A rental firm runs first-person-view racing evenings. Its customers fly small racing quadcopters through gates while watching the craft's own camera in goggles. Many are beginners. They hit gates, posts and turf every night, and the craft must soon fly again. The firm wants a ready-to-fly racing quadcopter at a middle price, quick enough for club racers and worth repairing.

It must work with what the firm owns:

- three-cell 11.1 V, 1500 mAh packs, 75 x 35 x 28 mm, with XT60 plugs
- spare motors on the common M3 foot, with hole pairs 16 and 19 mm apart, and propellers with a 5 mm bore
- 2.4 GHz handsets, and 5.8 GHz goggles with circularly polarised aerials

It flies in dry weather over turf and gravel, with people behind a net. All motors must stop when the pilot disarms or the radio link is lost. Several pilots share the field, so a craft waiting on the ground must not drown out another's picture. Pilots set the camera's angle by hand.

| Need | Target or limit |
|---|---|
| Yearly volume | 2,000 |
| Class | 210 mm between opposite motors, 5 inch propellers (nominal) |
| Carrying case, pack and propellers fitted | 310 x 310 x 160 mm |
| Mass ready to fly | at most 500 g |
| Rated motor input | 530 W at 11.1 V |
| Full thrust | at least 3 times the weight |
| Heat on one pack | 3 min |
| Camera view | level to 60° up |
| Fall of 2 m to turf, on one corner | damage stays at that corner |
| Repair | propeller in 2 min at the track, one corner in 30 min at the bench |
| Video power while disarmed | at most 25 mW |

The designer's answer:

**What a race and a crash ask**

At the 500 g limit the craft weighs 4.9 N, so three times that is 14.7 N, or 3.7 N a rotor. I size the structure for 5.4 N a rotor, which leaves room to accelerate. A 3 minute heat on 1.5 Ah would allow a mean of 30 A if it emptied the pack. With the usual fifth left in, it allows 24 A, or 6 A a motor.

The crash is harsher. If turf stops a 2 m fall in 20 mm, the mean deceleration is 2000 / 20 = 100 g, and 0.5 kg then pushes back with 490 N. One corner may take all of it. I don't expect every corner to survive that, so a corner has to be a spare part.

**Four loose arms in a sandwich**

A one-piece X plate is simpler and has fewer screws, but one broken limb scraps it and everything must come off. I clamp four separate 4 mm arms between two 2 mm centre plates, with three M3 screws through each arm. One arm shape serves all four corners, with two of them turned over. Its motor holes are slots that take the 16 and 19 mm pairs from either face.

A third plate, on four 35 mm standoffs, carries the video transmitter and antenna. The standoffs leave 9 mm between the receiver on the boards and the transmitter, for leads.

The pack goes underneath, on a foam pad and under a strap. On top, a 75 mm pack would cover the whole 75 mm plate, with the antenna seat and the camera's opening. The price is that the craft lands on its pack. A stone could pierce a bare cell and start a fire, so a 2 mm polycarbonate tray, held by the same strap, covers the pack's underside and front. The pack's long sides stay bare. Before release the tray must be proved by drops on gravel, some of them on those sides, and given side walls if stones reach the cells.

**Arm stiffness and the spinning rotor**

The arm is 14 mm wide at the waist. Its worst section is at radius 47, where it is 14.9 wide: 5.4 N x 58 mm / (14.9 x 4² / 6) = 7.9 MPa. Carbon-epoxy laminate carries about 600 MPa in bending, so the arm breaks near 410 N at the motor. With 50 GPa, 3EI/L³ over the free 66 mm gives 39 N/mm.

Aluminium arms and plates would be stiffer. The frame has about 50 cm³ of sheet, though, and at about 1.15 g/cm³ more it would gain about 58 g and use up all of the mass margin.

With about 40 g at its end the arm rings near √(39,000 / 0.04) / (2π) = 157 Hz. At hover the rotors turn at about 160 Hz, so bells and propellers must be balanced. Balance only lessens the shaking where the two nearly meet, so the arm's section must also be changed to part them, and the shaking then measured in flight.

The lay-up is quasi-isotropic, because the arms load the plates along their diagonals. Sheet parts are routed at this volume, which asks for inside corners no tighter than a small cutter.

**Direct drive at each corner**

A geared motor would turn a larger propeller more efficiently, but the class fixes 5 inches and gears dislike crashes. Each propeller sits directly on an outrunner with a stator 22 mm across and 4 mm tall, 12 teeth and 14 magnets.

The winding gives 2300 rpm/V: 25,500 rpm unloaded on 11.1 V, and 60 / (2π x 2300) = 4.15 mN·m per ampere. The rated 12 A gives 0.050 N·m, and 20 A for seconds gives 0.083.

For 5.4 N over a 127 mm disc the ideal power is 72 W. At an assumed 65% that is 111 W, or 0.050 N·m at 21,000 rpm. Full thrust therefore sits at the rating, with the peak in hand.

Two 3 x 8 x 4 bearings carry a hardened stainless shaft. They span only 9 mm, and the propeller's middle overhangs them by about 10 mm, so a hard strike can bend the shaft. A shim and clip under the lower bearing hold the thrust.

Clockwise rotors have left-hand threads, so drag tightens every nut. Laminations are stamped, because 80 a craft pays for a die. The bell, base and shaft are turned, and the polycarbonate propellers and pack tray are moulded.

**Current, and where it can go wrong**

A 20 A controller sits on each arm, in the propeller's wash. One four-way controller in the middle would be tidier, but one burnt channel would then cost all four.

The motors draw 48 A at their rating. The XT60 is bought for 60 A continuously, which not every make carries, and the pack gives 1.5 x 45 = 67 A. A punch of 80 A lasts seconds, within the plug's 120 A for 10 s. A blown motor fuse drops the craft, and the plug is the only isolator. But a short after a crash could start a fire, and with people behind a net a dropped craft is the lesser harm. Two 30 A fuses therefore sit side by side on the power board, right after the socket. Each carries 24 A at the motors' rating and 40 A in a punch. A short draws at least the 1.5 x 90 = 135 A that the pack gives for 10 s, or 67 A through each. Before release they must be tested to carry the 80 A punch and to open on a short.

Carbon conducts. The controllers stand 2.7 mm above the arms in sleeves, and the boards sit on nylon spacers: 2.6 mm on top of a steel nut under the power board, and 5 mm between the boards.

**Seeing ahead, and being seen**

The camera hangs between the ears of a bent steel bracket, on two M2 screws with wave washers, so friction holds the tilt. Its lens swings up through an opening in the top plate. At 30° the lens rim stands about 12 mm ahead of that plate, so a head-on crash can reach it. That stays open: the plate's horns must be lengthened past the rim, or a guard added, without filling the picture.

A plain whip would lose half its signal to circularly polarised goggles, so the antenna is a three-disc one on a semi-rigid stem. A control wire from the flight controller holds the transmitter at 25 mW until the motors are armed.

**Leads beside moving blades**

Neighbouring discs pass 21.4 mm apart. The battery leads turn down between the rear pair in a stiff sleeve 7.9 mm wide, so at least 6.7 mm stays free on each side. The socket leans back 33° to start them that way. The 31 mm receiver aerial stays between the plates, too short to reach a blade. Signal leads plug in, and the receiver uses another connector series, so no controller lead fits its supply pin.

**Building and mending it**

Motors and controllers go on the arms first. The arms are clamped between the plates, then the power board, flight controller, camera, standoffs, top plate and antenna follow. Propellers, pack and tray come last.

A propeller comes off with one nut, by its 10 mm hexagon or a pin through its dome. For a corner, the pack and top plate come off and the flight controller is lifted, because the supply wires are soldered beneath it. Then two wires are unsoldered, one lead is unplugged and three screws come out, the inner one while a thin spanner holds its nut under the power board.

**Against the brief**

- Class: met. 210 mm, 5 inch nominal, and the shaft takes a 5 mm bore.
- Motor foot: met, with M3 pairs at 16 and 19 mm.
- Pack: met for size and plug. Each of the firm's packs first needs the stiff sleeve fitted on its leads, which must be about 85 mm long. The firm must still tell us its leads' length and whether it accepts the sleeves.
- Handsets and goggles: the 2.4 and 5.8 GHz bands match. Pairing, and the antenna's direction of polarisation, are to be tested, once the firm has named its handsets' protocol and its goggles' direction.
- Case: met. The propellers sweep 275.6 mm square, and the antenna's edge is 145.4 mm above the strap's underside with the pack's tray in place, which leaves 14 mm.
- Mass: to be weighed. I estimate 464 g with the carbon at 1.55 g/cm³, of which the pack's tray is 9 g, and perhaps 489 g with every wire and joint. That leaves only 11 g for the changes still open: the arms, the lens's protection and perhaps the tray's side walls.
- Motor input: met. 4 x 12 A x 11.1 V = 533 W.
- Thrust: to be tested. 4 x 5.4 N is 4.7 times 464 g, but a poorer propeller could bring it nearer 3.2. Whether that is quick enough for club racers must be tried in laps.
- Heat of 3 min: to be tested. I expect 4 to 6 min.
- Camera view: met, from 4° below level to 94° up. At level the camera's lid clears the flight controller by only about 0.8 mm, and the lid's screw heads by about 0.5 mm, so the bracket must not be set further back.
- Fall: missed until the arm's root is worked out. The 490 N case exceeds the arm's 410 N, so an arm may break. The screws at its root see several times the tip force: as the arm breaks, the inner one takes about 410 N x 72.6 / 10.8 = 2.8 kN. In 5 mm of nylon its thread would strip near 1.4 kN, and damage could spread to the board stack. A steel nut, good for about 4 kN, therefore clamps each arm at that screw. Whether the plates and the two outer screws also outlast the arm must still be worked out, and then proved by drops. The model doesn't yet have a root sized for that.
- Repair times: to be tested. The supply wires, soldered under the flight controller, are the slow step.
- Motor stop and 25 mW limit: provided for, to be tested with the firmware.
- Volume: the processes suit 2,000 a year.
- Price: not costed, so a middle price isn't shown. Parts and labour must be added up first.

design.py (build123d, millimetres) builds the pieces and their assembly, and ends with product, the parts list, where each made piece names the folder of its shop programs. Its other words: bodies: what moves as one, the first standing still; joins: how the copies of a body hold; joints: a tree, each at 0 in the pose drawn; holds_by: the pair that keeps a setting, or hand, or load; stops: copies that meet at the end of a range; cables: drawn only; order: each copy with the way it comes from, and how far; show: about six seconds of the product at work; in_place: wound, tied or threaded where it sits; yearly: how many are made in a year; spec: the ratings, loads, sizes and flows of such a product; drives: what moves each axis; balances: it walks, flies, swims or balances; tolerances: datums, sizes and fits that matter, by piece. Part 1 of 2:

FILE: design.py
"""210 mm FPV racing quadcopter: a sandwich X frame, four 2204 outrunners with 5 inch propellers, a tilting camera and a pagoda antenna.

The camera looks toward -y. Arms, motors and speed controllers are drawn with x running outward along the arm.
"""

import math

from build123d import *


# ---------------------------------------------------------------- frame
LAMINATE = "carbon-epoxy laminate"
LAYUP = "3K twill, quasi-isotropic, face plies along X, 50 GPa and 600 MPa in bending"
LAMINATE_WORKED_AS = "phenolic laminate"
MOTOR_RADIUS = 105
ARM_ANGLES = (135, 225, 45, 315)  # rear right, front right, rear left, front left
PLATE_T, ARM_T = 2, 4
M3_CLEAR, M3_NUT_H, PATCH_SCREW_L = 3.2, 2.4, 7
CUTTER_CORNER = 1.1
STANDOFF_AT, STANDOFF_D, STANDOFF_L, STANDOFF_THREAD = (16.5, 30), 5, 35, 8
BOLT_AT = (25.5, 20)
STACK_PITCH = 30.5
STACK_AT = (STACK_PITCH / 2, STACK_PITCH / 2)
# Outlines are corners (x, y, radius).
WAIST, SHOULDER, HAUNCH = (24, 0, 46), (32.2, 20.5, 2.5), (19.7, 36.4, 1)
TOP_TAIL = [(5.3, 39.8, 0.8), (0, 33.8, 4)]
TOP_NOSE = [(0, -15.7, 100), (17, -16, 5), (17, -23.5, 4), (13, -27.5, 2), (13, -35, 3.5), (20.6, -35, 4)]
CENTRE_NOSE = [(5, 39.3, 0.5), (0, 32.8, 5)]
TIE_SLOT_X, TIE_SLOT_Y, TIE_SLOT_W = 17, (-3.5, 25), 2.5
CHEVRON = [(0, -4.3, CUTTER_CORNER), (7.7, 3.6, CUTTER_CORNER), (7.7, 9, CUTTER_CORNER), (0, 1, 0)]
CHEVRON_PITCH, CHEVRONS = 10, 3
SMA_Y, SMA_HOLE = 31, 6.5
AERIAL_HOLE_X, AERIAL_HOLE = 6.3, 2.5
STRAP_SLOT_X, STRAP_SLOT_L, STRAP_SLOT_W = 18.2, 19, 2.4
NOSE_SLOTS = [(-8, 25.2, 7.2), (0, 26.5, 11), (8, 25.2, 7.2)]  # x, y, length
CENTRE_WINDOW = 16
ARM_ROOT = [(25, 9, 3), (16.5, 0.2, 3), (32, -15.3, 3), (39, -11.2, 0)]
ARM_HALF = 7
ARM_BLADE = [(47, -ARM_HALF, 30), (81, -ARM_HALF, 50), (108, -17, 26), (124, -9, 19), (129, 0.4, 0.5),
             (121, 4.5, 20), (108.5, 17.3, 16), (81, ARM_HALF, 50), (40, ARM_HALF, 30)]
TIP_HOLE_AT, TIP_HOLE = (122, -1.8), 4
CLIP_RELIEF = 7

# ---------------------------------------------------------------- battery and heights
STRAP_T, STRAP_W = 1, 16
TRAY_T, TRAY_EDGE, TRAY_DRAFT, TRAY_PLAY = 2, 1.5, 1, 0.3  # guards the pack's underside and front from stones
TRAY_FRONT, TRAY_LIP = 29, 6  # heights of its front wall and of the lip behind the pack
BATTERY_Z = STRAP_T + TRAY_T
BATTERY, BATTERY_Y = (35, 75, 28), 6.5  # 3S 1500 mAh pack under the frame
BATTERY_PAD, BATTERY_PAD_Y, HEAD_ROOM = (34, 72, 6), 2, 7  # firm EVA, notched round the screw heads, keeps the pack off them
LOWER_Z = BATTERY_Z + BATTERY[2] + BATTERY_PAD[2]
ARM_Z = LOWER_Z + PLATE_T
ARM_TOP = ARM_Z + ARM_T
DECK_Z = ARM_TOP + PLATE_T
TOP_Z = DECK_Z + STANDOFF_L
ROOF_Z = TOP_Z + PLATE_T

# ---------------------------------------------------------------- motor, heights from the arm's top face
MOTOR_HOLES = (16, 19)  # standard M3 foot of 22 mm motors
BASE_D, BASE_H, BASE_CHAMFER = 26.4, 3.6, 1.2
BASE_VENT_R, BASE_VENT_W, BASE_VENT_H, VENT_CORNER = (6.8, 11.8), 6.4, 2.2, 1.6
BASE_RECESS, TUBE_SHOULDER, WEB_BORE = 11, 11.2, 7
BEARING_ID, BEARING_OD, BEARING_W = 3, 8, 4  # 693ZZ
BEARING_Z = (1.9, 6.9)
TUBE_TOP = BEARING_Z[1] + BEARING_W
STATOR_D, STATOR_BORE, STATOR_Z, TEETH = 22, 10, 6.5, 12
CORE_STEEL = "electrical steel M270-35A"
LAMINATION_T, LAMINATIONS = 0.2, 20
KEY_D, KEY_DEPTH, KEY_PLAY = 2, 0.35, 0.05  # a round key on each sheet runs in a groove of the tube
COAT_T, COAT_R = 0.15, (5.8, 10.9)  # epoxy in the slots and on both ends; bore and pole faces stay bare
STATOR_H = LAMINATION_T * LAMINATIONS
TOOTH_W, TOOTH_R, SHOE_R, SLOT_MOUTH = 2.4, (6.3, 10), 10.3, 1.5
COIL_R, COIL_ROW, COIL_ROWS, COIL_CROWN = 6.6, 0.8, 4, 0.6
GLUE_PLAY, PRESS, RING_PRESS, BEARING_PRESS = 0.04, 0.03, 0.06, 0.01
AIR_GAP, MAGNET_T, MAGNET_H, MAGNET_ARC, MAGNETS = 0.2, 1.2, 5, 21, 14
MAGNET_Z = STATOR_Z + (STATOR_H - MAGNET_H) / 2
BELL_D, RING_Z, RING_TOP = 27, 4.2, 12.4
RING_BORE = STATOR_D + 2 * (AIR_GAP + MAGNET_T)
SPIGOT_Z, SPIGOT_BORE, CAP_CEILING = MAGNET_Z + MAGNET_H, 23, 13.2
COMB_H, COMB_PLAY = 0.8, 0.25  # teeth on the spigot space the magnets; play in degrees a side
COMB_Z = SPIGOT_Z - COMB_H
CAP_HUB, CAP_TOP, FIN_INNER_Z, FIN_OUTER_Z, FIN_FLOOR, FINS = 11, 17.5, 16.9, 16, 13.6, 5
FIN_GAP = [(5.9, 2, VENT_CORNER), (17, 4.3, VENT_CORNER)]
CAP_WINDOW_R = 11.2
FIN_RAMP = [(BELL_D / 2, 26, FIN_OUTER_Z), (BELL_D / 2, 57, 13.9), (6.5, 52, FIN_INNER_Z)]  # radius, angle, height
PROP_SHAFT, PROP_PITCH, SHAFT_PROUD = 5, 0.8, 12.4  # M5 propeller shaft
JOURNAL_D = BEARING_ID - 0.01  # ground to slide in the bearings, so that the bell comes off
SHAFT_END, SHAFT_TOP, SHAFT_THREAD = -0.1, CAP_TOP + SHAFT_PROUD, 8
SHAFT_STEP, SHAFT_FLANGE, FLANGE_T = 4.2, 6.8, 0.9
SHIM_T, CLIP_T, CLIP_GROOVE, GROOVE_W = 0.3, 0.6, 2.3, 0.65  # DIN 6799 2.3
GROOVE_TOP = BEARING_Z[0] - SHIM_T
LEAD_IN = 0.3

# ---------------------------------------------------------------- propeller, 5 x 4.5 x 3
HUB_D, HUB_H, HUB_DRAFT, BLADES = 13, 7, 1, 3
HUB_BORE, HUB_LAND, HUB_RELIEF = 5.02, 4, 5.2  # the land centres the hub on the plain shank, and the relief clears the thread
HUB_POCKET, HUB_POCKET_R, HUB_POCKET_DEPTH = 1.6, 4.5, 4
# radius, trailing edge y, leading edge y, their heights, thickness
BLADE = [(3.5, -3.3, 4.2, 1.8, 5.0, 2.6), (7, -4.5, 6.5, 1.1, 5.8, 2.3), (11, -5.6, 7.9, 0.7, 6.1, 2.0), (16, -5.6, 8.6, 0.5, 6.3, 1.8),
         (23, -5.3, 9.2, 0.5, 6.4, 1.6), (31, -4.8, 9.5, 0.6, 6.5, 1.5), (40, -4.2, 9.1, 1.0, 6.5, 1.4), (48, -3.6, 8.0, 2.0, 6.4, 1.35),
         (55, -3.1, 6.5, 2.9, 6.1, 1.3), (60, -2.7, 5.0, 3.5, 5.9, 1.25), (62.3, -1.8, 3.7, 3.9, 5.6, 1.2), (63.5, -0.1, 1.9, 4.4, 5.0, 1.1)]
BLADE_CAMBER, BLADE_SECTIONS = 0.04, 36
BLADE_EDGE, BLADE_NOSE = 0.4, 0.2  # the land at both edges, and the share of the chord that the round nose takes
BLADE_TAIL = 5  # the power by which it thins to the tail: late, so that the melt fills it
CHORD_STATIONS = (0, 0.03, 0.12, 0.3, 0.6, 0.85, 1)
PROP_ANGLES = (28, 92.5, 35.5, 82.5)
CLOCKWISE = (True, False, False, True)
CAP_ANGLES = (36, 30, 50, 15)
NUT_AF, NUT_HEX, NUT_THREAD = 10, 3, 6.6
NUT_DOME = [(4.9, NUT_HEX), (4, 7.6), (2.1, 11)]
NUT_H, NUT_TOMMY, NUT_TOMMY_Z, NUT_DRILL = 12, 2, 9, 7.9

# ---------------------------------------------------------------- speed controller, from the middle of its board's underside
ESC, ESC_AT = (28, 13, 1), 59
ESC_FOAM, SLEEVE_T, ESC_UNDER = (24, 11, 1), 0.2, 1.5
ESC_Z = ESC_FOAM[2] + SLEEVE_T + ESC_UNDER
FET, FET_X, PHASE_Y = (3.3, 3.3, 1), (2.5, 6.6), (-4.1, 0, 4.1)
ESC_OVER, SLEEVE_X = 1.8, (-19.5, 10.3)
ESC_TOP = ESC_Z + ESC[2] + ESC_OVER + SLEEVE_T
JOINT_D, BARE_D = 3.4, 1.2  # a dome of solder over the stripped end of a wire
ESC_PAD_X, ESC_SUPPLY_Y, ESC_SIGNAL_X, ESC_SIGNAL_PITCH = 11.85, 4.25, -12.7, 1.2
TIE_W, TIE_T, TIE_HEAD, ARM_TIE_AT, TOP_TIE_Y = 2.5, 0.9, (4.6, 3.8, 4.2), 61.5, 13.5
LEAD_SLEEVE_AT, LEAD_SLEEVE_L, PHASE_PITCH, PHASE_Z = 88.5, 5.5, 1.65, 1.1
# On a clockwise motor phase V passes under W, and each takes the other's pad: place and heading on the arm, pad
PHASE_CROSSING = {"V": ((77.6, 2.8, 2.7), (-1, 0.9, 1.2), PHASE_Y[2]), "W": ((78.7, 1.8, 3.7), (-1, -0.4, 0.55), PHASE_Y[1])}

# ---------------------------------------------------------------- board stack
BOARD, BOARD_T, BOARD_CORNER, SPACER_H = 36, 1.6, 2.5, 5
PDB_Z = DECK_Z + SPACER_H
FC_Z = PDB_Z + BOARD_T + SPACER_H
FC_TOP = FC_Z + BOARD_T
PDB_TAB_W, PDB_TAB_END = 20, 36
PDB_PAD_X, PDB_PAD_Y = 14.8, (2.9, 8.7)
WIRE_HOLE, WIRE_PITCH, WIRE_ROW = 0.7, 1.4, 16.2
WIRE_ROWS = {"video": -9.2, "camera": -4.6}  # y of three wire holes at the flight controller's left edge
CONTROL_HOLE_AT = (WIRE_ROW - WIRE_PITCH, WIRE_ROWS["video"] + WIRE_PITCH)  # for the wire that sets the transmitter's power
BOOT_L = 3.5  # a glue-lined sleeve takes the camera lead's bending off its solder joints
HEADER_AT, HEADER_PITCH, HEADER_PINS, HEADER_PIN = (-7, -WIRE_ROW), 1.27, 4, 0.4  # plugs the two boards together
HEADER_W, HEADER_H, HEADER_SOCKET_H, HEADER_MATE, PIN_TAIL = 2.1, 1.5, 3.4, 3, 0.5
SH, SH_PITCH, SH_WALL, SH_DEPTH, SH_KEY, SH_GRIP = (5, 2.9, 4.25), 1, 0.5, 3, 0.6, 2  # JST SH, three poles
# Sockets on the flight controller: x, y, turn
LEAD_SOCKETS = {"rear right": (-8.2, 15.3, 0), "front right": (-14.6, -8.3, 270), "rear left": (8.2, 15.3, 0), "front left": (12, -2, 90)}
PICO, PICO_PITCH, PICO_ROW, PICO_PIN, PICO_HOLE = (5.5, 3.2, 4.2), 1.25, 0.45, 0.32, 0.5  # Molex PicoBlade, three poles
RECEIVER_SOCKET_AT = (-15.3, 8.3)  # of another series, so that no controller's lead fits its supply pin
PROCESSOR, PROCESSOR_AT = (10, 10, 1.5), (1.5, 1.5)  # LQFP-64
RECEIVER, RECEIVER_X, RECEIVER_FOAM = (20, 12, 3), -1, (10, 10, 2)  # taped on the processor, away from the transmitter's heat
RECEIVER_Z = FC_TOP + PROCESSOR[2] + RECEIVER_FOAM[2]
BUZZER_D, BUZZER_H, BUZZER_Y, BUZZER_PITCH, BUZZER_PIN = 9, 5.5, 13.1, 4, 0.5
XT60, XT60_PITCH, XT60_PIN, XT60_DEPTH, XT60_WALL, XT60_KEY = (15.6, 8.2, 16), 7.2, 3.5, 8, 1, 2.4  # XT60 standard
XT60_CUP, XT60_CUP_L = 4.3, 5  # straight solder cups
XT60_LEAN, XT60_Y, XT60_SLOT = 33, 29.3, (6.4, 4.5)  # it leans in two plated slots, which solder fills, and its heel bears on the board
XT60_GRIP = 8  # the pack's plug and leads, pushed in for flight
FUSE, FUSE_AT, FUSE_PITCH = (3.1, 10.1, 3.1), (XT60_PITCH / 2, 19.8), 4  # two side by side, from the socket's plus slot to the motor rail
BATTERY_WIRE, BATTERY_BEND, BATTERY_TURN = 3.4, 10.5, 172  # 14 AWG; the leads leave the plug in line and turn down between the rear propellers
SHEATH_L, SHEATH_T = 20, 0.5  # stiff sleeve that keeps both leads on the centre line

# ---------------------------------------------------------------- camera, z along its optical axis from the tilt axis
CAMERA_AT, CAMERA_TILT, TILT_RANGE = (0, -24.6, DECK_Z + 24), 30, (-34, 64)
CASE, CASE_CORNER, CASE_BACK, CASE_WALL, CASE_DRAFT = (25.6, 25.2), 2.5, -4.5, 1.5, 0.6
CASE_FLARE = [(7.7, 13.5), (8.3, 11), (10, 8), (12.3, 5.5), (15, 2.2), (18, -2.4)]
CASE_HOLLOW = [(7.2, 9.2), (8.8, 7.1), (11.2, 4.5), (13.8, 1.3), (16.8, -3.2)]
NOSE_Z = CASE_FLARE[0][1]
LENS_THREAD, LENS_PITCH = 12, 0.5  # M12 x 0.5 board lens
LENS_D, LENS_FRONT, LENS_BARREL, LENS_L, LENS_GLASS = 14, 22.5, 5.3, 17, 9.6
LOCK_RING, LOCK_RING_H, LOCK_NOTCHES = 15.8, 2.5, 24
PIVOT_W, PIVOT_PAD, PIVOT_RIB, INSERT_D, INSERT_L, PIVOT_DEPTH = 26, 7, (8.2, 5.6), 3, 3, 4
SENSOR, SENSOR_Z = (22, 21, 1), -3.8
SENSOR_FRONT = SENSOR_Z + SENSOR[2]
POST_AT, POST_D, POST_PILOT, POST_DEPTH, LID_HOLE = (9.4, 8.9), 4.2, 1.35, 4.6, 1.9
LID_T, LID_EDGE, LID_WINDOW, CAMERA_PLUG_Y = 1.3, 1, (6.4, 3.6), 4.5
BRACKET_T, BRACKET_W, BRACKET_Y, BRACKET_BEND, BRACKET_HOLE_X, PIVOT_HOLE = 1.5, 8.5, -23.6, 1.5, 8, 2.2
WAVE_WASHER, WAVE_WASHER_T = 5, 0.5  # DIN 137 M2, keeps the tilt by friction

# ---------------------------------------------------------------- video transmitter and antenna, from the top plate's upper face
VTX, VTX_Y, VTX_CAN, VTX_CAN_Y = (22, 27, 1), 8.5, (19, 18, 3.2), 5.5
VTX_FOAM, VTX_FOAM_X = (18, 3, 2), 8  # two strips leave an air way from the can to the vents
VTX_Z = TOP_Z - VTX_FOAM[2] - VTX_CAN[2] - VTX[2]
VTX_SOCKET = (9, *SH[1:])
SMA_THREAD, SMA_PITCH, SMA_AF, SMA_PROUD = 6.35, 0.706, 8, 7.5  # SMA, 1/4-36
SMA_WASHER, SMA_WASHER_T, SMA_NUT_H, SMA_PLUG_Z, SMA_PLUG_H, SMA_CAP_H = 10, 0.6, 1.8, 3.2, 6.6, 2.4
STEM_D, CORE_D, STEM_RISE, STEM_BEND, STEM_LEAN = 3.6, 0.9, 13.5, 29, 44  # RG402 semi-rigid coaxial cable
JACKET_D, JACKET_L, STEM_SLEEVE = 4.2, 9.5, 4.9
DISC_D, SMALL_DISC_D, DISC_T, DISC_PLAY = 22.6, 12.2, 1, 0.1
CORE_PROUD, BEAD_D, FILLET_D, FILLET_H = 1, 2.8, 5.4, 1.6
DISC_AT = (13.8, 24.9, 29.4)  # along the straight part of the stem

UP = (Align.CENTER, Align.CENTER, Align.MIN)
DOWN = (Align.CENTER, Align.CENTER, Align.MAX)


# ================================================================ sketches
def polar(radius, angle):
    return radius * math.cos(math.radians(angle)), radius * math.sin(math.radians(angle))


def corners_of(at):
    """The four places (+-x, +-y), in the order of ARM_ANGLES."""
    return [(math.copysign(at[0], polar(1, a)[0]), math.copysign(at[1], polar(1, a)[1])) for a in ARM_ANGLES]


def both_sides(half):
    """Corners from the centre line round to the centre line, and their mirror images."""
    return half + [(-x, y, r) for x, y, r in reversed(half) if x]


def rounded(corners):
    """The face inside corners (x, y, radius)."""
    points, ends, edges = [Vector(x, y) for x, y, _ in corners], [], []
    for k, (_, _, radius) in enumerate(corners):
        at = points[k]
        back, on = (points[k - 1] - at).normalized(), (points[(k + 1) % len(points)] - at).normalized()
        half = math.acos(back.dot(on)) / 2
        ends.append((at + back * radius / math.tan(half), at + on * radius / math.tan(half)))
        if radius:
            crown = at + (back + on).normalized() * radius * (1 / math.sin(half) - 1)
            edges.append(Edge.make_three_point_arc(ends[k][0], crown, ends[k][1]))
    edges += [Edge.make_line(ends[k - 1][1], ends[k][0]) for k in range(len(ends))]
    face = Face(Wire(edges))
    return face if face.normal_at().Z > 0 else -face


def section(points):
    """A half section (radius, z), to be revolved about z."""
    return Face(Wire.make_polygon([(r, 0, z) for r, z in points]))


def along_arm(at):
    """A place on the centre plates in the coordinates of the arm under it."""
    return (at[0] + at[1]) / math.sqrt(2), (at[0] - at[1]) / math.sqrt(2)


def motor_holes():
    return [polar(MOTOR_HOLES[k % 2] / 2, 45 + 90 * k) for k in range(4)]


def wire_holes(row):
    return [(WIRE_ROW, WIRE_ROWS[row] + k * WIRE_PITCH) for k in (-1, 0, 1)]


def header_pins():
    return [(HEADER_AT[0] + (k - (HEADER_PINS - 1) / 2) * HEADER_PITCH, HEADER_AT[1]) for k in range(HEADER_PINS)]


def buzzer_pins():
    return [(side * BUZZER_PITCH / 2, BUZZER_Y) for side in (-1, 1)]


def receiver_pins():
    return [(RECEIVER_SOCKET_AT[0] + PICO_ROW, RECEIVER_SOCKET_AT[1] + k * PICO_PITCH) for k in (-1, 0, 1)]


# ================================================================ frame
def make_arm():
    with BuildPart() as arm:
        with BuildSketch():
            add(rounded(ARM_ROOT + ARM_BLADE))
            with Locations(*map(along_arm, (STACK_AT, BOLT_AT, STANDOFF_AT))):
                Circle(M3_CLEAR / 2, mode=Mode.SUBTRACT)
            with Locations(TIP_HOLE_AT):
                Circle(TIP_HOLE / 2, mode=Mode.SUBTRACT)
            with Locations((MOTOR_RADIUS, 0)):
                Circle(CLIP_RELIEF / 2, mode=Mode.SUBTRACT)
                with PolarLocations(sum(MOTOR_HOLES) / 4, 4, 45):  # slots take the motor on either face
                    SlotCenterToCenter((MOTOR_HOLES[1] - MOTOR_HOLES[0]) / 2, M3_CLEAR, mode=Mode.SUBTRACT)
        extrude(amount=ARM_T)
    return arm.part


def make_centre_plate():
    quarter = [SHOULDER, HAUNCH, *CENTRE_NOSE]
    with BuildPart() as plate:
        with BuildSketch():
            add(rounded(both_sides([(x, -y, r) for x, y, r in reversed(quarter)] + [WAIST] + quarter)))
            with Locations(*corners_of(STACK_AT), *corners_of(BOLT_AT), *corners_of(STANDOFF_AT)):
                Circle(M3_CLEAR / 2, mode=Mode.SUBTRACT)
            with GridLocations(2 * STRAP_SLOT_X, 0, 2, 1):
                SlotOverall(STRAP_SLOT_L, STRAP_SLOT_W, rotation=90, mode=Mode.SUBTRACT)
            for x, y, length in NOSE_SLOTS:
                with Locations((x, y), (x, -y)):
                    SlotOverall(length, M3_CLEAR, rotation=90, mode=Mode.SUBTRACT)
            Circle(CENTRE_WINDOW / 2, mode=Mode.SUBTRACT)
        extrude(amount=PLATE_T)
    return plate.part


def make_top_plate():
    front_shoulder = (SHOULDER[0], -SHOULDER[1], SHOULDER[2])
    with BuildPart() as plate:
        with BuildSketch():
            add(rounded(both_sides([*TOP_NOSE, front_shoulder, WAIST, SHOULDER, HAUNCH, *TOP_TAIL])))
            with Locations(*corners_of(STANDOFF_AT)):
                Circle(M3_CLEAR / 2, mode=Mode.SUBTRACT)
            with Locations((-TIE_SLOT_X, sum(TIE_SLOT_Y) / 2), (TIE_SLOT_X, sum(TIE_SLOT_Y) / 2)):
                SlotOverall(TIE_SLOT_Y[1] - TIE_SLOT_Y[0], TIE_SLOT_W, rotation=90, mode=Mode.SUBTRACT)
            with Locations(*[(0, k * CHEVRON_PITCH) for k in range(CHEVRONS)]):
                add(rounded(both_sides(CHEVRON)), mode=Mode.SUBTRACT)
            with Locations((0, SMA_Y)):
                Circle(SMA_HOLE / 2, mode=Mode.SUBTRACT)
                with GridLocations(2 * AERIAL_HOLE_X, 0, 2, 1):
                    Circle(AERIAL_HOLE / 2, mode=Mode.SUBTRACT)
        extrude(amount=PLATE_T)
    return plate.part


def make_standoff():
    """Diamond knurled, tapped M3 at both ends."""
    with BuildPart() as standoff:
        Cylinder(STANDOFF_D / 2, STANDOFF_L, align=UP)
        chamfer(standoff.edges().filter_by(GeomType.CIRCLE), LEAD_IN)
        with Locations((0, 0, STANDOFF_THREAD / 2), (0, 0, STANDOFF_L - STANDOFF_THREAD / 2)):
            Cylinder(1.5, STANDOFF_THREAD, mode=Mode.SUBTRACT)
        with Locations((0, 0, STANDOFF_THREAD), (0, 0, STANDOFF_L - STANDOFF_THREAD)):
            Cylinder(1.25, 3, mode=Mode.SUBTRACT)  # the tap drill runs on past the thread
    return standoff.part


def make_pad(size):
    with BuildPart() as pad:
        with BuildSketch():
            RectangleRounded(size[0], size[1], 1)
        extrude(amount=size[2])
    return pad.part


def battery_pad_outline():
    """Notched at the stack screws, and cut back at the standoff screws."""
    side, room = BATTERY_PAD[0] / 2, HEAD_ROOM / 2
    notch = [(side, STACK_AT[1] - room, 1), (STACK_AT[0] - room, STACK_AT[1] - room, 3), (STACK_AT[0] - room, STACK_AT[1] + room, 3), (side, STACK_AT[1] + room, 1),
             (side, STANDOFF_AT[1] - room, 1), (STANDOFF_AT[0] - room, STANDOFF_AT[1] - room, 2.5)]
    front, rear = ((STANDOFF_AT[0] - room, BATTERY_PAD_Y + end * BATTERY_PAD[1] / 2, 2) for end in (-1, 1))
    return both_sides([front, *((x, -y, r) for x, y, r in reversed(notch)), *notch, rear])


def make_battery_pad():
    with BuildPart() as pad:
        extrude(rounded(battery_pad_outline()), amount=BATTERY_PAD[2])
    return pad.part


def make_receiver_foam():
    return make_pad(RECEIVER_FOAM)


def make_transmitter_foam():
    return make_pad(VTX_FOAM)


def make_controller_foam():
    return make_pad(ESC_FOAM)


# ================================================================ motor
def base_section():
    seat, bore = (STATOR_BORE - GLUE_PLAY) / 2, (BEARING_OD - BEARING_PRESS) / 2
    outside = [(BASE_D / 2 - BASE_CHAMFER, 0), (BASE_D / 2, BASE_CHAMFER), (BASE_D / 2, BASE_H), (TUBE_SHOULDER / 2, BASE_H),
               (TUBE_SHOULDER / 2, STATOR_Z), (seat, STATOR_Z), (seat, TUBE_TOP - LEAD_IN), (seat - LEAD_IN, TUBE_TOP)]
    upper = [(bore + LEAD_IN, TUBE_TOP), (bore, TUBE_TOP - LEAD_IN), (bore, BEARING_Z[1]), (WEB_BORE / 2, BEARING_Z[1])]
    lower = [(BASE_RECESS / 2, 0), (BASE_RECESS / 2, BEARING_Z[0]), (bore + LEAD_IN, BEARING_Z[0]), (bore, BEARING_Z[0] + LEAD_IN),
             (bore, BEARING_Z[0] + BEARING_W), (WEB_BORE / 2, BEARING_Z[0] + BEARING_W)]
    return outside, upper, lower


def base_vent(outer):
    return rounded([(r, side * BASE_VENT_W / 2, VENT_CORNER) for r, side in ((BASE_VENT_R[0], -1), (outer, -1), (outer, 1), (BASE_VENT_R[0], 1))])


def key_centre():
    return (STATOR_BORE - GLUE_PLAY + KEY_D) / 2 - KEY_DEPTH


def make_motor_base():
    outside, upper, lower = base_section()
    with BuildPart() as base:
        revolve(section(outside + upper + lower[::-1]), Axis.Z)
        for outer, depth in ((BASE_D / 2 + 2 * VENT_CORNER, BASE_VENT_H), (BASE_VENT_R[1], BASE_H)):  # air comes out, and the leads, under the rim
            with BuildSketch():
                with PolarLocations(0, 4):
                    add(base_vent(outer))
            extrude(amount=depth, mode=Mode.SUBTRACT)
        with Locations(*motor_holes()):
            Cylinder(1.5, BASE_H, align=UP, mode=Mode.SUBTRACT)
        with Locations((key_centre(), 0, STATOR_Z)):
            Cylinder(KEY_D / 2, TUBE_TOP - STATOR_Z, align=UP, mode=Mode.SUBTRACT)
    return base.part


def stator_slot():
    """The corners of one winding slot, about +x."""
    flank = [Vector(r, -TOOTH_W / 2).rotate(Axis.Z, 180 / TEETH) for r in TOOTH_R]
    half = [(flank[0].X, flank[0].Y, 0.3), (flank[1].X, flank[1].Y, 0.25), (SHOE_R, SLOT_MOUTH / 2, 0.25), (STATOR_D / 2 + 0.4, SLOT_MOUTH / 2, 0.25)]
    return [(x, -y, r) for x, y, r in half] + half[::-1]


def make_lamination():
    with BuildPart() as lamination:
        with BuildSketch():
            Circle(STATOR_D / 2)
            Circle(STATOR_BORE / 2, mode=Mode.SUBTRACT)
            with Locations((key_centre(), 0)):
                Circle(KEY_D / 2 - KEY_PLAY)
            with PolarLocations(0, TEETH):
                add(rounded(stator_slot()), mode=Mode.SUBTRACT)
        extrude(amount=LAMINATION_T)
    return lamination.part


def make_stator_coat():
    """About the middle of the stack."""
    slot = rounded(stator_slot())
    with BuildPart() as coat:
        for cutter, height, mode in ((Face(slot.outer_wire().offset_2d(-COAT_T)), STATOR_H / 2 + COAT_T, Mode.ADD), (slot, STATOR_H / 2, Mode.SUBTRACT)):
            with BuildSketch():
                Circle(COAT_R[1])
                Circle(COAT_R[0], mode=Mode.SUBTRACT)
                with PolarLocations(0, TEETH):
                    add(cutter, mode=Mode.SUBTRACT)
            extrude(amount=height, both=True, mode=mode)
    return coat.part


def make_winding():
    """Twelve coils in delta, about the middle of the stack, with their links underneath."""
    with BuildPart() as coil:
        for row in range(COIL_ROWS):
            radius = COIL_R + row * COIL_ROW
            half = radius * math.tan(math.pi / TEETH) - 0.05
            with BuildSketch(Plane.YZ.offset(radius)):
                SlotOverall(STATOR_H + 2 * (half - TOOTH_W / 2 + COIL_CROWN), 2 * half, rotation=90)
                Rectangle(TOOTH_W + 2 * COAT_T, STATOR_H + 2 * COAT_T, mode=Mode.SUBTRACT)
            extrude(amount=COIL_ROW)
    with BuildPart() as winding:
        with PolarLocations(0, TEETH, 180 / TEETH):
            add(coil.part)
        with BuildSketch(Plane.XY.offset(-STATOR_H / 2 - 0.4)):
            Circle(COIL_R + COIL_ROW / 2)
            Circle(COIL_R - COIL_ROW / 2, mode=Mode.SUBTRACT)
        extrude(amount=-COIL_ROW)
    return winding.part


def make_ring(bore, outside, height, align=UP):
    with BuildPart() as ring:
        Cylinder(outside / 2, height, align=align)
        Cylinder(bore / 2, height, align=align, mode=Mode.SUBTRACT)
    return ring.part


def make_magnet():
    with BuildPart() as magnet:
        inner = STATOR_D / 2 + AIR_GAP
        revolve(section([(inner, 0), (inner + MAGNET_T, 0), (inner + MAGNET_T, MAGNET_H), (inner, MAGNET_H)]), Axis.Z, MAGNET_ARC)
    return magnet.part


def make_flux_ring():
    with BuildPart() as ring:
        with Locations((0, 0, RING_Z)):
            Cylinder(BELL_D / 2, RING_TOP - RING_Z, align=UP)
            Cylinder(RING_BORE / 2, RING_TOP - RING_Z, align=UP, mode=Mode.SUBTRACT)
        chamfer(ring.faces().sort_by(Axis.Z)[-1].edges(), LEAD_IN / 2)
    return ring.part


def cap_section():
    spigot = (RING_BORE + RING_PRESS) / 2
    top = [(CAP_HUB / 2, CAP_TOP), (CAP_HUB / 2, FIN_INNER_Z), (BELL_D / 2, FIN_OUTER_Z)]
    skirt = [(spigot - LEAD_IN, COMB_Z), (spigot, COMB_Z + LEAD_IN), (spigot, RING_TOP), (BELL_D / 2, RING_TOP)]
    hollow = [(SPIGOT_BORE / 2, COMB_Z), (SPIGOT_BORE / 2, CAP_CEILING)]
    bore = [(PROP_SHAFT / 2 + LEAD_IN, CAP_CEILING), (PROP_SHAFT / 2, CAP_CEILING + LEAD_IN), (PROP_SHAFT / 2, CAP_TOP)]
    return top, skirt, hollow, bore


def fin_gap(outer):
    """The wedge between two fins, out to that radius."""
    (r0, w0, corner), (r1, w1, _) = FIN_GAP
    wide = w0 + (w1 - w0) * (outer - r0) / (r1 - r0)
    return rounded([(r0, -w0, corner), (outer, -wide, corner), (outer, wide, corner), (r0, w0, corner)])


def fin_ramp():
    a, b, c = (Vector(*polar(r, angle), z) for r, angle, z in FIN_RAMP)
    return Plane(origin=a, z_dir=(b - a).cross(c - a))


def make_bell_cap():
    top, skirt, hollow, bore = cap_section()
    with BuildPart() as ramp:
        with BuildSketch(Plane.XY.offset(FIN_FLOOR)):
            Polygon(polar(CAP_HUB / 2 + 0.5, 10), polar(BELL_D, 10), polar(BELL_D, 360 / FINS), polar(CAP_HUB / 2 + 0.5, 360 / FINS), align=None)
        extrude(amount=CAP_TOP - FIN_FLOOR)
        split(bisect_by=fin_ramp(), keep=Keep.TOP)
    with BuildPart() as cap:
        revolve(section(top + skirt[::-1] + hollow + bore), Axis.Z)
        for outer, floor in ((FIN_GAP[1][0], FIN_FLOOR), (CAP_WINDOW_R, RING_TOP)):
            with BuildSketch(Plane.XY.offset(floor)):
                with PolarLocations(0, FINS):
                    add(fin_gap(outer))
            extrude(amount=CAP_TOP - floor, mode=Mode.SUBTRACT)
        with PolarLocations(0, FINS):
            add(ramp.part, mode=Mode.SUBTRACT)
        with BuildSketch(Plane.XY.offset(COMB_Z)):  # a seat for each magnet
            with PolarLocations(0, MAGNETS):
                Polygon((STATOR_D / 4, 0), (BELL_D, 0), polar(BELL_D, MAGNET_ARC + 2 * COMB_PLAY), polar(STATOR_D / 4, MAGNET_ARC + 2 * COMB_PLAY), align=None)
        extrude(amount=COMB_H, mode=Mode.SUBTRACT)
    return cap.part


def shaft_section():
    journal, seat, screw = JOURNAL_D / 2, (PROP_SHAFT + PRESS) / 2, PROP_SHAFT / 2
    flange_z = CAP_CEILING - FLANGE_T
    lower = [(journal - 0.2, SHAFT_END), (journal, SHAFT_END + 0.2), (journal, TUBE_TOP), (SHAFT_STEP / 2, TUBE_TOP), (SHAFT_STEP / 2, flange_z), (SHAFT_FLANGE / 2, flange_z)]
    upper = [(screw - 0.6, SHAFT_TOP), (screw, SHAFT_TOP - 0.6), (screw, CAP_TOP), (seat, CAP_TOP - LEAD_IN), (seat, CAP_CEILING), (SHAFT_FLANGE / 2, CAP_CEILING)]
    return lower, upper


def make_shaft():
    """The thread is right-handed on anticlockwise rotors and left-handed on clockwise ones."""
    lower, upper = shaft_section()
    with BuildPart() as shaft:
        revolve(section([(0, SHAFT_END), *lower, *upper[::-1], (0, SHAFT_TOP)]), Axis.Z)
        with BuildSketch(Plane.XY.offset(GROOVE_TOP)):
            Circle(BEARING_ID)
            Circle(CLIP_GROOVE / 2, mode=Mode.SUBTRACT)
        extrude(amount=-GROOVE_W, mode=Mode.SUBTRACT)
    return shaft.part


def make_clip():
    with BuildPart() as clip:
        with BuildSketch():
            Circle(3)
            Circle(CLIP_GROOVE / 2, mode=Mode.SUBTRACT)
            Polygon((0, -0.97), (1.2, -0.97), (3.2, -1.8), (3.2, 1.8), (1.2, 0.97), (0, 0.97), align=None, mode=Mode.SUBTRACT)
        extrude(amount=CLIP_T)
    return clip.part


# ================================================================ propeller
def blade_rows():
    """Rows at even steps along the blade's edges, on a smooth curve through the given ones."""
    steps = [math.hypot(b[0] - a[0], b[2] - a[2]) for a, b in zip(BLADE, BLADE[1:])]
    rates = [[(v - u) / step for u, v in zip(a, b)] for a, b, step in zip(BLADE, BLADE[1:], steps)]
    slopes = [rates[0], *([2 * p * q / (p + q) if p * q > 0 else 0 for p, q in zip(a, b)] for a, b in zip(rates, rates[1:])), rates[-1]]
    rows = []
    for i in range(BLADE_SECTIONS):
        run, k = i * sum(steps) / (BLADE_SECTIONS - 1), 0
        while k < len(steps) - 1 and run > steps[k]:
            run, k = run - steps[k], k + 1
        t, h = run / steps[k], steps[k]
        rows.append([(1 + 2 * t) * (1 - t) ** 2 * a + t * (1 - t) ** 2 * h * p + t * t * (3 - 2 * t) * b + t * t * (t - 1) * h * q
                     for a, b, p, q in zip(BLADE[k], BLADE[k + 1], slopes[k], slopes[k + 1])])
    return rows


def fullness(f):
    """The share of the full thickness so far along the chord."""
    return math.sqrt(1 - (1 - f / BLADE_NOSE) ** 2) if f < BLADE_NOSE else 1 - ((f - BLADE_NOSE) / (1 - BLADE_NOSE)) ** BLADE_TAIL


def camber_line(row, hand):
    """Points from the leading to the trailing edge, each with the half thickness there."""
    radius, y_trail, y_lead, z_trail, z_lead, thick = row
    arch = BLADE_CAMBER * (y_lead - y_trail)
    return [(Vector(radius, hand * (y_lead + (y_trail - y_lead) * f), z_lead + (z_trail - z_lead) * f + 4 * arch * f * (1 - f)),
             (BLADE_EDGE + (thick - BLADE_EDGE) * fullness(f)) / 2) for f in CHORD_STATIONS]


def blade_curves(row, hand):
    """The blade's upper and lower side at one row, from the leading to the trailing edge."""
    return [Edge.make_spline([at + Vector(0, 0, side * half) for at, half in camber_line(row, hand)], parameters=[f ** 0.7 for f in CHORD_STATIONS]) for side in (1, -1)]


def aerofoil(row, hand):
    back, face = blade_curves(row, hand)
    return Face(Wire([back, Edge.make_line(back @ 1, face @ 1), face, Edge.make_line(face @ 0, back @ 0)]))


def hub_outside():
    with BuildPart() as hub:
        Cone(HUB_D / 2, HUB_D / 2 - HUB_H * math.tan(math.radians(HUB_DRAFT)), HUB_H, align=UP, rotation=(0, 0, 60))
    return hub.part


def hub_holes(height):
    """The bore up to that height, and the pockets that keep the hub's wall even."""
    with BuildPart() as holes:
        revolve(section([(0, 0), (HUB_BORE / 2 + LEAD_IN, 0), (HUB_BORE / 2, LEAD_IN), (HUB_BORE / 2, height), (0, height)]), Axis.Z)
        with PolarLocations(HUB_POCKET_R, 2 * BLADES):
            Cone(HUB_POCKET / 2, HUB_POCKET / 2 - 0.1, HUB_POCKET_DEPTH, align=UP)
    return holes.part


def make_propeller(hand):
    """hand: 1 lifts when it turns anticlockwise, -1 is its mirror image."""
    hub, holes = hub_outside(), hub_holes(HUB_H)
    with BuildPart() as blade:
        loft([aerofoil(row, hand) for row in blade_rows()])
    with BuildPart() as propeller:
        add(hub)
        with PolarLocations(0, BLADES):
            add(blade.part)
        add(holes, mode=Mode.SUBTRACT)
        with Locations((0, 0, HUB_LAND)):
            Cylinder(HUB_RELIEF / 2, HUB_H, align=UP, mode=Mode.SUBTRACT)
    return propeller.part


def make_propeller_ccw():
    return make_propeller(1)


def make_propeller_cw():
    return make_propeller(-1)


def nut_arcs():
    """The radii of the dome's tip and of its flank."""
    radius, drop = NUT_DOME[2][0], NUT_H - NUT_DOME[2][1]
    return (radius ** 2 + drop ** 2) / (2 * drop), Edge.make_three_point_arc(*NUT_DOME).radius


def make_prop_nut():
    flank, waist, shoulder = NUT_DOME
    corner = NUT_AF / math.sqrt(3)
    with BuildPart() as nut:
        with BuildSketch(Plane.XZ):
            with BuildLine():
                Polyline((0, NUT_H), (0, 0), (corner, 0), (corner, NUT_HEX - 0.5), flank)
                ThreePointArc(flank, waist, shoulder)
                RadiusArc(shoulder, (0, NUT_H), -nut_arcs()[0])
            make_face()
        revolve(axis=Axis.Z)
        with BuildSketch():
            RegularPolygon(NUT_AF / 2, 6, major_radius=False)
        extrude(amount=NUT_H, mode=Mode.INTERSECT)
        revolve(section([(0, 0), (PROP_SHAFT / 2, 0), (PROP_SHAFT / 2, NUT_THREAD), (2.1, NUT_THREAD), (2.1, NUT_DRILL), (0, NUT_DRILL + 0.76)]), Axis.Z, mode=Mode.SUBTRACT)
        with Locations((0, 0, NUT_TOMMY_Z)):
            Cylinder(NUT_TOMMY / 2, NUT_AF, rotation=(90, 0, 0), mode=Mode.SUBTRACT)
    return nut.part


# ================================================================ boards
def make_speed_controller():
    with BuildPart() as board:
        with BuildSketch():
            RectangleRounded(ESC[0], ESC[1], 0.5)
        extrude(amount=ESC[2])
    return board.part


def make_wire_joint():
    """The wire comes from +x."""
    with BuildPart() as joint:
        Sphere(JOINT_D / 2, rotation=(0, 0, 180))
        with BuildSketch(Plane.YZ):
            with Locations((0, BARE_D / 2 + 0.1)):
                Circle(BARE_D / 2)
        extrude(amount=ESC[0] / 2 - ESC_PAD_X)
        split(bisect_by=Plane.XY)
    return joint.part


def make_block(size, edge=0.1):
    with BuildPart() as block:
        Box(*size, align=UP)
        fillet(block.edges().filter_by(Axis.Z), edge)
    return block.part


def make_controller_sleeve():
    height = ESC_UNDER + ESC[2] + ESC_OVER
    with BuildPart() as sleeve:
        with BuildSketch(Plane.YZ.offset(SLEEVE_X[0])):
            with Locations((0, height / 2 - ESC_UNDER)):
                RectangleRounded(ESC[1] + 2 * SLEEVE_T, height + 2 * SLEEVE_T, 0.9 + SLEEVE_T)
                RectangleRounded(ESC[1], height, 0.9, mode=Mode.SUBTRACT)
        extrude(amount=SLEEVE_X[1] - SLEEVE_X[0])
    return sleeve.part


def make_sleeve(span, wire, wall, length):
    """Shrunk over wires that lie side by side along y."""
    with BuildPart() as sleeve:
        with BuildSketch(Plane.YZ):
            SlotCenterToCenter(span, wire + 2 * wall)
            SlotCenterToCenter(span, wire, mode=Mode.SUBTRACT)
        extrude(amount=length / 2, both=True)
    return sleeve.part


def make_lead_sleeve():
    return make_sleeve(2 * PHASE_PITCH, 2 * (PHASE_Z - SLEEVE_T), SLEEVE_T, LEAD_SLEEVE_L)


def make_lead_boot():
    return make_sleeve(2 * WIRE_PITCH, WIRE_HOLE + 0.1, SLEEVE_T, BOOT_L)


def make_power_board():
    half, tab = BOARD / 2, PDB_TAB_W / 2
    right = [(half, -half, BOARD_CORNER), (half, half, BOARD_CORNER), (tab, half, 1.5), (tab, PDB_TAB_END, 1.5)]
    with BuildPart() as board:
        with BuildSketch():
            add(rounded(both_sides(right)))
            with Locations(*corners_of(STACK_AT)):
                Circle(M3_CLEAR / 2, mode=Mode.SUBTRACT)
            with Locations((-XT60_PITCH / 2, XT60_Y), (XT60_PITCH / 2, XT60_Y)):
                SlotOverall(*XT60_SLOT, rotation=90, mode=Mode.SUBTRACT)
            with Locations(*header_pins()):
                Circle(WIRE_HOLE / 2, mode=Mode.SUBTRACT)
        extrude(amount=BOARD_T)
    return board.part


def make_flight_controller():
    with BuildPart() as board:
        with BuildSketch():
            RectangleRounded(BOARD, BOARD, BOARD_CORNER)
            with Locations(*corners_of(STACK_AT)):
                Circle(M3_CLEAR / 2, mode=Mode.SUBTRACT)
            with Locations(*wire_holes("video"), CONTROL_HOLE_AT, *wire_holes("camera"), *header_pins(), *buzzer_pins()):
                Circle(WIRE_HOLE / 2, mode=Mode.SUBTRACT)
            with Locations(*receiver_pins()):
                Circle(PICO_HOLE / 2, mode=Mode.SUBTRACT)
        extrude(amount=BOARD_T)
    return board.part


def make_header():
    """Hangs under the flight controller."""
    with BuildPart() as header:
        Box(HEADER_PINS * HEADER_PITCH, HEADER_W, HEADER_H, align=DOWN)
        with Locations((0, 0, BOARD_T + PIN_TAIL)):
            with GridLocations(HEADER_PITCH, 0, HEADER_PINS, 1):
                Box(HEADER_PIN, HEADER_PIN, PIN_TAIL + BOARD_T + HEADER_H + HEADER_MATE, align=DOWN)
    return header.part


def make_header_socket():
    with BuildPart() as socket:
        Box(HEADER_PINS * HEADER_PITCH + 0.4, HEADER_W, HEADER_SOCKET_H, align=UP)
        with GridLocations(HEADER_PITCH, 0, HEADER_PINS, 1):
            Box(HEADER_PIN, HEADER_PIN, BOARD_T + PIN_TAIL, align=DOWN)
            with Locations((0, 0, HEADER_SOCKET_H)):
                Box(HEADER_PIN + 0.2, HEADER_PIN + 0.2, HEADER_MATE, align=DOWN, mode=Mode.SUBTRACT)
    return socket.part


def keyed_mouth(size):
    w, h = size[0] / 2 - SH_WALL, size[1] / 2 - SH_WALL
    return rounded(both_sides([(w, -h, 0), (w, h - SH_KEY, 0), (w - SH_KEY, h, 0)]))


def make_socket(size):
    """Its mouth looks along +z from z = 0."""
    with BuildPart() as socket:
        Box(*size, align=DOWN)
        extrude(keyed_mouth(size), amount=-SH_DEPTH, mode=Mode.SUBTRACT)
    return socket.part


def make_receiver_socket():
    housing = make_socket(PICO)
    with BuildPart() as socket:
        add(housing)
        with Locations((0, -PICO_ROW, -PICO[2])):
            with GridLocations(PICO_PITCH, 0, 3, 1):
                Box(PICO_PIN, PICO_PIN, BOARD_T + PIN_TAIL, align=DOWN)
    return socket.part


def make_plug(size):
    with BuildPart() as plug:
        Box(size[0], size[1] - 0.1, SH_GRIP, align=UP)
        extrude(keyed_mouth([v + PRESS for v in size]), amount=0.1 - SH_DEPTH)
    return plug.part


def make_buzzer():
    with BuildPart() as buzzer:
        Cylinder(BUZZER_D / 2, BUZZER_H, align=UP)
        with Locations((0, 0, BUZZER_H)):
            Cylinder(0.9, 1.5, align=DOWN, mode=Mode.SUBTRACT)
        with GridLocations(BUZZER_PITCH, 0, 2, 1):
            Cylinder(BUZZER_PIN / 2, BOARD_T + PIN_TAIL, align=DOWN)
    return buzzer.part


# ================================================================ battery
def xt60_section(inset):
    w, h, key = XT60[0] / 2 - inset, XT60[1] / 2 - inset, XT60_KEY - 0.6 * inset
    return rounded([(w, -h, 0.4), (w, h, 0.4), (key - w, h, 0), (-w, h - key, 0), (-w, key - h, 0), (key - w, -h, 0)])


def xt60_plane(along=0.0):
    """Across the leaning socket, so far from its foot, above the power board; its axis passes through the middle of the slots."""
    foot = XT60[1] / 2 * math.tan(math.radians(XT60_LEAN)) + BOARD_T / 2 / math.cos(math.radians(XT60_LEAN))
    return Plane(Location((0, XT60_Y, -BOARD_T / 2), (-XT60_LEAN, 0, 0))).offset(foot + along)


def make_battery_socket():
    with BuildPart() as socket:
        extrude(xt60_section(0), amount=XT60[2])
        with BuildSketch(Plane.XY.offset(XT60[2])):
            add(xt60_section(XT60_WALL))
        extrude(amount=-XT60_DEPTH, mode=Mode.SUBTRACT)
        with GridLocations(XT60_PITCH, 0, 2, 1):
            Cylinder(XT60_PIN / 2, XT60[2] - 1, align=UP)
            Cylinder(XT60_CUP / 2, XT60_CUP_L, align=DOWN)
    return socket.part

def make_socket_solder():
    """What fills a plated slot round its cup, from the top of the board."""
    with BuildPart() as solder:
        with BuildSketch(Plane.XY.offset(-BOARD_T)):
            with Locations((0, XT60_Y)):
                SlotOverall(*XT60_SLOT, rotation=90)
        extrude(amount=BOARD_T)
        with BuildSketch(xt60_plane()):
            Circle(XT60_CUP / 2)
        extrude(amount=-XT60_CUP_L, mode=Mode.SUBTRACT)
    return solder.part


def make_battery_plug():
    with BuildPart() as plug:
        extrude(xt60_section(0), amount=XT60_GRIP)
        extrude(xt60_section(XT60_WALL + 0.05), amount=0.3 - XT60_DEPTH)
        with GridLocations(XT60_PITCH, 0, 2, 1):
            Cylinder(XT60_PIN / 2, XT60_DEPTH, align=DOWN, mode=Mode.SUBTRACT)
            Cylinder(XT60_CUP / 2 + SHEATH_T, XT60_GRIP + XT60_CUP_L, align=UP)  # sleeved solder cups
    return plug.part


def make_battery():
    with BuildPart() as battery:
        Box(*BATTERY, align=UP)
        fillet(battery.edges(), 2.5)
    return battery.part


def make_band(inside, thickness, width):
    """A closed band in the YZ plane round the corners (y, z, radius)."""
    inner = rounded(inside)
    with BuildPart() as band:
        with BuildSketch(Plane.YZ):
            add(Face(inner.outer_wire().offset_2d(thickness)))
            add(inner, mode=Mode.SUBTRACT)
        extrude(amount=width / 2, both=True)
    return band.part


def make_battery_tray():
    """Moulded with its open side up, so the walls lean out by the draft."""
    lean = math.tan(math.radians(TRAY_DRAFT))
    end, side = BATTERY[1] / 2 + TRAY_PLAY, BATTERY[0] / 2 - 0.1
    outside = [(-end - TRAY_T, 0, TRAY_EDGE + TRAY_T), (end + TRAY_T, 0, TRAY_EDGE + TRAY_T)]
    lip = [(end + TRAY_T + TRAY_LIP * lean, TRAY_LIP, 0.6), (end + TRAY_LIP * lean, TRAY_LIP, 0.6)]
    floor = [(end + TRAY_T * lean, TRAY_T, TRAY_EDGE), (-end - TRAY_T * lean, TRAY_T, TRAY_EDGE)]
    front = [(-end - TRAY_FRONT * lean, TRAY_FRONT, 0.6), (-end - TRAY_T - TRAY_FRONT * lean, TRAY_FRONT, 0.6)]
    with BuildPart() as tray:
        with BuildSketch(Plane.YZ):
            add(rounded(outside + lip + floor + front))
        extrude(amount=BATTERY[0], both=True)
        with BuildSketch(Plane.XZ.offset(-BATTERY[1])):
            add(rounded(both_sides([(side, 0, TRAY_EDGE), (side + BATTERY[1] * lean, BATTERY[1], 0)])))
        extrude(amount=2 * BATTERY[1], mode=Mode.INTERSECT)
    return tray.part


def make_strap():
    half = BATTERY[0] / 2
    return make_band(both_sides([(half, STRAP_T, TRAY_EDGE), (half, ARM_Z, 0.3)]), STRAP_T, STRAP_W)


def make_tie(inside, head_at):
    band = make_band(inside, TIE_T, TIE_W)
    with BuildPart() as head:
        Box(*TIE_HEAD)
        fillet(head.edges(), 0.5)
    with BuildPart() as tie:
        add(band)
        with Locations(head_at):
            add(head.part)
    return tie.part


def make_arm_tie():
    inside = both_sides([(ARM_HALF, -ARM_T, 0), (ARM_HALF, 0, 0), (ESC[1] / 2 + SLEEVE_T, ESC_TOP, 1)])
    return make_tie(inside, (0, ARM_HALF + 0.3 + TIE_HEAD[1] / 2, ESC_TOP - TIE_HEAD[2] / 2))


def make_top_tie():
    edge, bottom = TIE_SLOT_X - TIE_SLOT_W / 2, VTX_Z - ROOF_Z
    inside = both_sides([(VTX[0] / 2, bottom, 0), (edge, -PLATE_T, 0), (edge, 0, 0)])
    return make_tie(inside, (0, 0, bottom - 0.6 - TIE_HEAD[2] / 2))


# ================================================================ camera
def case_prism(inset, draft, height):
    """The case's square, from its back face forward, narrowing by draft."""
    lean = height * math.tan(math.radians(draft))
    with BuildPart() as prism:
        for z, less in ((CASE_BACK, inset), (CASE_BACK + height, inset + lean)):
            with BuildSketch(Plane.XY.offset(z)):
                RectangleRounded(CASE[0] - 2 * less, CASE[1] - 2 * less, CASE_CORNER - inset)
        loft(ruled=True)
    return prism.part


def case_body(flare, inset):
    """A bell that flares from the nose and is cut off flat on four sides."""
    prism = case_prism(inset, CASE_DRAFT, NOSE_Z - CASE_BACK + 1)
    with BuildPart() as body:
        with BuildSketch(Plane.XZ):
            with BuildLine():
                Spline(*flare)
                Polyline(flare[-1], (flare[-1][0], CASE_BACK), (0, CASE_BACK), (0, flare[0][1]), flare[0])
            make_face()
        revolve(axis=Axis.Z)
        add(prism, mode=Mode.INTERSECT)
    return body.part


def case_outside():
    body = case_body(CASE_FLARE, 0)
    with BuildPart() as outside:
        add(body)
        for side in (-1, 1):  # flat pads that the bracket's ears clamp
            with BuildSketch(Plane.YZ.offset(side * PIVOT_W / 2)):
                Circle(PIVOT_PAD / 2)
                Rectangle(PIVOT_PAD, -CASE_BACK, align=(Align.CENTER, Align.MAX))
            extrude(amount=-side)
    return outside.part


def case_room():
    body, taper = case_body(CASE_HOLLOW, CASE_WALL), NOSE_Z * math.tan(math.radians(CASE_DRAFT))
    with BuildPart() as room:
        add(body)
        for side in (-1, 1):  # ribs for the brass inserts
            with BuildSketch(Plane.XY.offset(SENSOR_FRONT)):
                with Locations((side * (PIVOT_RIB[0] + 3), 0)):
                    Rectangle(6, PIVOT_RIB[1])
            extrude(amount=NOSE_Z, taper=-CASE_DRAFT, mode=Mode.SUBTRACT)
        with Locations(*[(x, y, SENSOR_FRONT) for x, y in corners_of(POST_AT)]):
            Cone(POST_D / 2 + 0.2, POST_D / 2 + 0.2 + taper, NOSE_Z, align=UP, mode=Mode.SUBTRACT)
            Cone(POST_PILOT / 2 + 0.03, POST_PILOT / 2 - 0.03, POST_DEPTH, align=UP)
    return room.part


def make_camera_case():
    outside, room = case_outside(), case_room()
    with BuildPart() as case:
        add(outside)
        add(room, mode=Mode.SUBTRACT)
        with Locations((0, 0, CASE_HOLLOW[0][1])):
            Cylinder(LENS_THREAD / 2, NOSE_Z, align=UP, mode=Mode.SUBTRACT)
        for side in (-1, 1):
            with BuildSketch(Plane.YZ.offset(side * PIVOT_W / 2)):
                Circle(INSERT_D / 2)
            extrude(amount=-side * PIVOT_DEPTH, mode=Mode.SUBTRACT)
    return case.part


def make_camera_lid():
    with BuildPart() as lid:
        with BuildSketch(Plane.XY.offset(CASE_BACK)):
            RectangleRounded(*CASE, CASE_CORNER)
        extrude(amount=-LID_T, taper=2)
        fillet(lid.faces().sort_by(Axis.Z)[0].edges(), LID_EDGE)  # swings clear under the top plate
        with Locations(*[(x, y, CASE_BACK) for x, y in corners_of(POST_AT)]):  # bosses locate the lid and clamp the sensor board
            Cylinder(POST_D / 2 - 0.45, SENSOR_Z - CASE_BACK, align=UP)
        with BuildSketch(Plane.XY.offset(SENSOR_Z)):
            with Locations(*corners_of(POST_AT)):
                Circle(LID_HOLE / 2)
            with Locations((0, CAMERA_PLUG_Y)):
                RectangleRounded(*LID_WINDOW, 0.4)
        extrude(amount=CASE_BACK - LID_T - SENSOR_Z, mode=Mode.SUBTRACT)
    return lid.part


def make_sensor_board():
    with BuildPart() as board:
        with BuildSketch(Plane.XY.offset(SENSOR_Z)):
            RectangleRounded(SENSOR[0], SENSOR[1], 1)
            with Locations(*corners_of(POST_AT)):
                Circle(LID_HOLE / 2, mode=Mode.SUBTRACT)
        extrude(amount=SENSOR[2])
        with Locations((0, 0, SENSOR_FRONT)):
            Box(9, 9, 1.6, align=UP)  # image sensor
        with Locations((0, CAMERA_PLUG_Y, SENSOR_Z)):
            Box(LID_WINDOW[0] - 0.6, LID_WINDOW[1] - 0.6, 3.2, align=DOWN)  # three-pole socket with its plug
    return board.part


def make_lens():
    front, back, glass = LENS_FRONT, LENS_FRONT - LENS_L, LENS_GLASS / 2
    with BuildPart() as lens:
        revolve(section([(2.5, back), (LENS_THREAD / 2, back), (LENS_THREAD / 2, front - LENS_BARREL), (LENS_D / 2, front - LENS_BARREL),
                         (LENS_D / 2, front - LEAD_IN), (LENS_D / 2 - LEAD_IN, front), (glass, front), (glass, front - 1.2), (1.5, front - 2.5), (1.5, back + 3)]), Axis.Z)
    return lens.part


def make_lens_glass():
    with BuildPart() as glass:
        with Locations((0, 0, LENS_FRONT - 1.2)):
            Cylinder(LENS_GLASS / 2, 0.9, align=UP)
    return glass.part


def make_lock_ring():
    with BuildPart() as ring:
        with BuildSketch():
            Circle(LOCK_RING / 2)
            Circle(LENS_THREAD / 2, mode=Mode.SUBTRACT)
            with PolarLocations(LOCK_RING / 2, LOCK_NOTCHES):
                Circle(0.5, mode=Mode.SUBTRACT)
        extrude(amount=LOCK_RING_H)
    return ring.part


def make_camera_bracket():
    half, pivot = PIVOT_W / 2, (CAMERA_AT[1] - BRACKET_Y, CAMERA_AT[2] - DECK_Z)
    height = pivot[1] + BRACKET_W / 2
    with BuildPart() as bracket:
        with BuildSketch(Plane.XZ):
            add(rounded(both_sides([(half + BRACKET_T, 0, BRACKET_BEND + BRACKET_T), (half + BRACKET_T, height, 0)])))
            add(rounded(both_sides([(half, BRACKET_T, BRACKET_BEND), (half, height, 0)])), mode=Mode.SUBTRACT)
        extrude(amount=BRACKET_W / 2, both=True)
        fillet(bracket.edges().filter_by(Axis.X).group_by(Axis.Z)[-1], BRACKET_W / 2 - 0.25)
        with GridLocations(2 * BRACKET_HOLE_X, 0, 2, 1):
            Cylinder(M3_CLEAR / 2, 2 * BRACKET_T, mode=Mode.SUBTRACT)
        with Locations((0, *pivot)):
            Cylinder(PIVOT_HOLE / 2, 2 * PIVOT_W, rotation=(0, 90, 0), mode=Mode.SUBTRACT)
    return bracket.part


# ================================================================ video transmitter and antenna
def make_transmitter():
    with BuildPart() as transmitter:
        with Locations((0, VTX_Y)):
            Box(*VTX, align=UP)
        with Locations((0, VTX_CAN_Y, VTX[2])):
            Box(*VTX_CAN, align=UP)
    return transmitter.part


def make_antenna_jack():
    with BuildPart() as jack:
        with BuildSketch(Plane.XY.offset(-PLATE_T)):
            RegularPolygon(SMA_AF / 2, 6, major_radius=False)
        extrude(amount=-1.8)
        with Locations((0, 0, -PLATE_T)):
            Cylinder(SMA_THREAD / 2, PLATE_T + SMA_PROUD, align=UP)
            Box(5.6, 5.6, 7, align=DOWN)  # elbow of the pigtail
        with Locations((0, 0, SMA_PROUD)):
            Cylinder(2.3, 2, align=DOWN, mode=Mode.SUBTRACT)
    return jack.part


def stem_path():
    """The stem's centre line above its rise: the bend, and where the straight part begins."""
    bent = [Vector(0, STEM_BEND - polar(STEM_BEND, a)[0], STEM_RISE + polar(STEM_BEND, a)[1]) for a in (0, STEM_LEAN / 2, STEM_LEAN)]
    return Edge.make_three_point_arc(*bent), Plane(Location(bent[2], (-STEM_LEAN, 0, 0)))
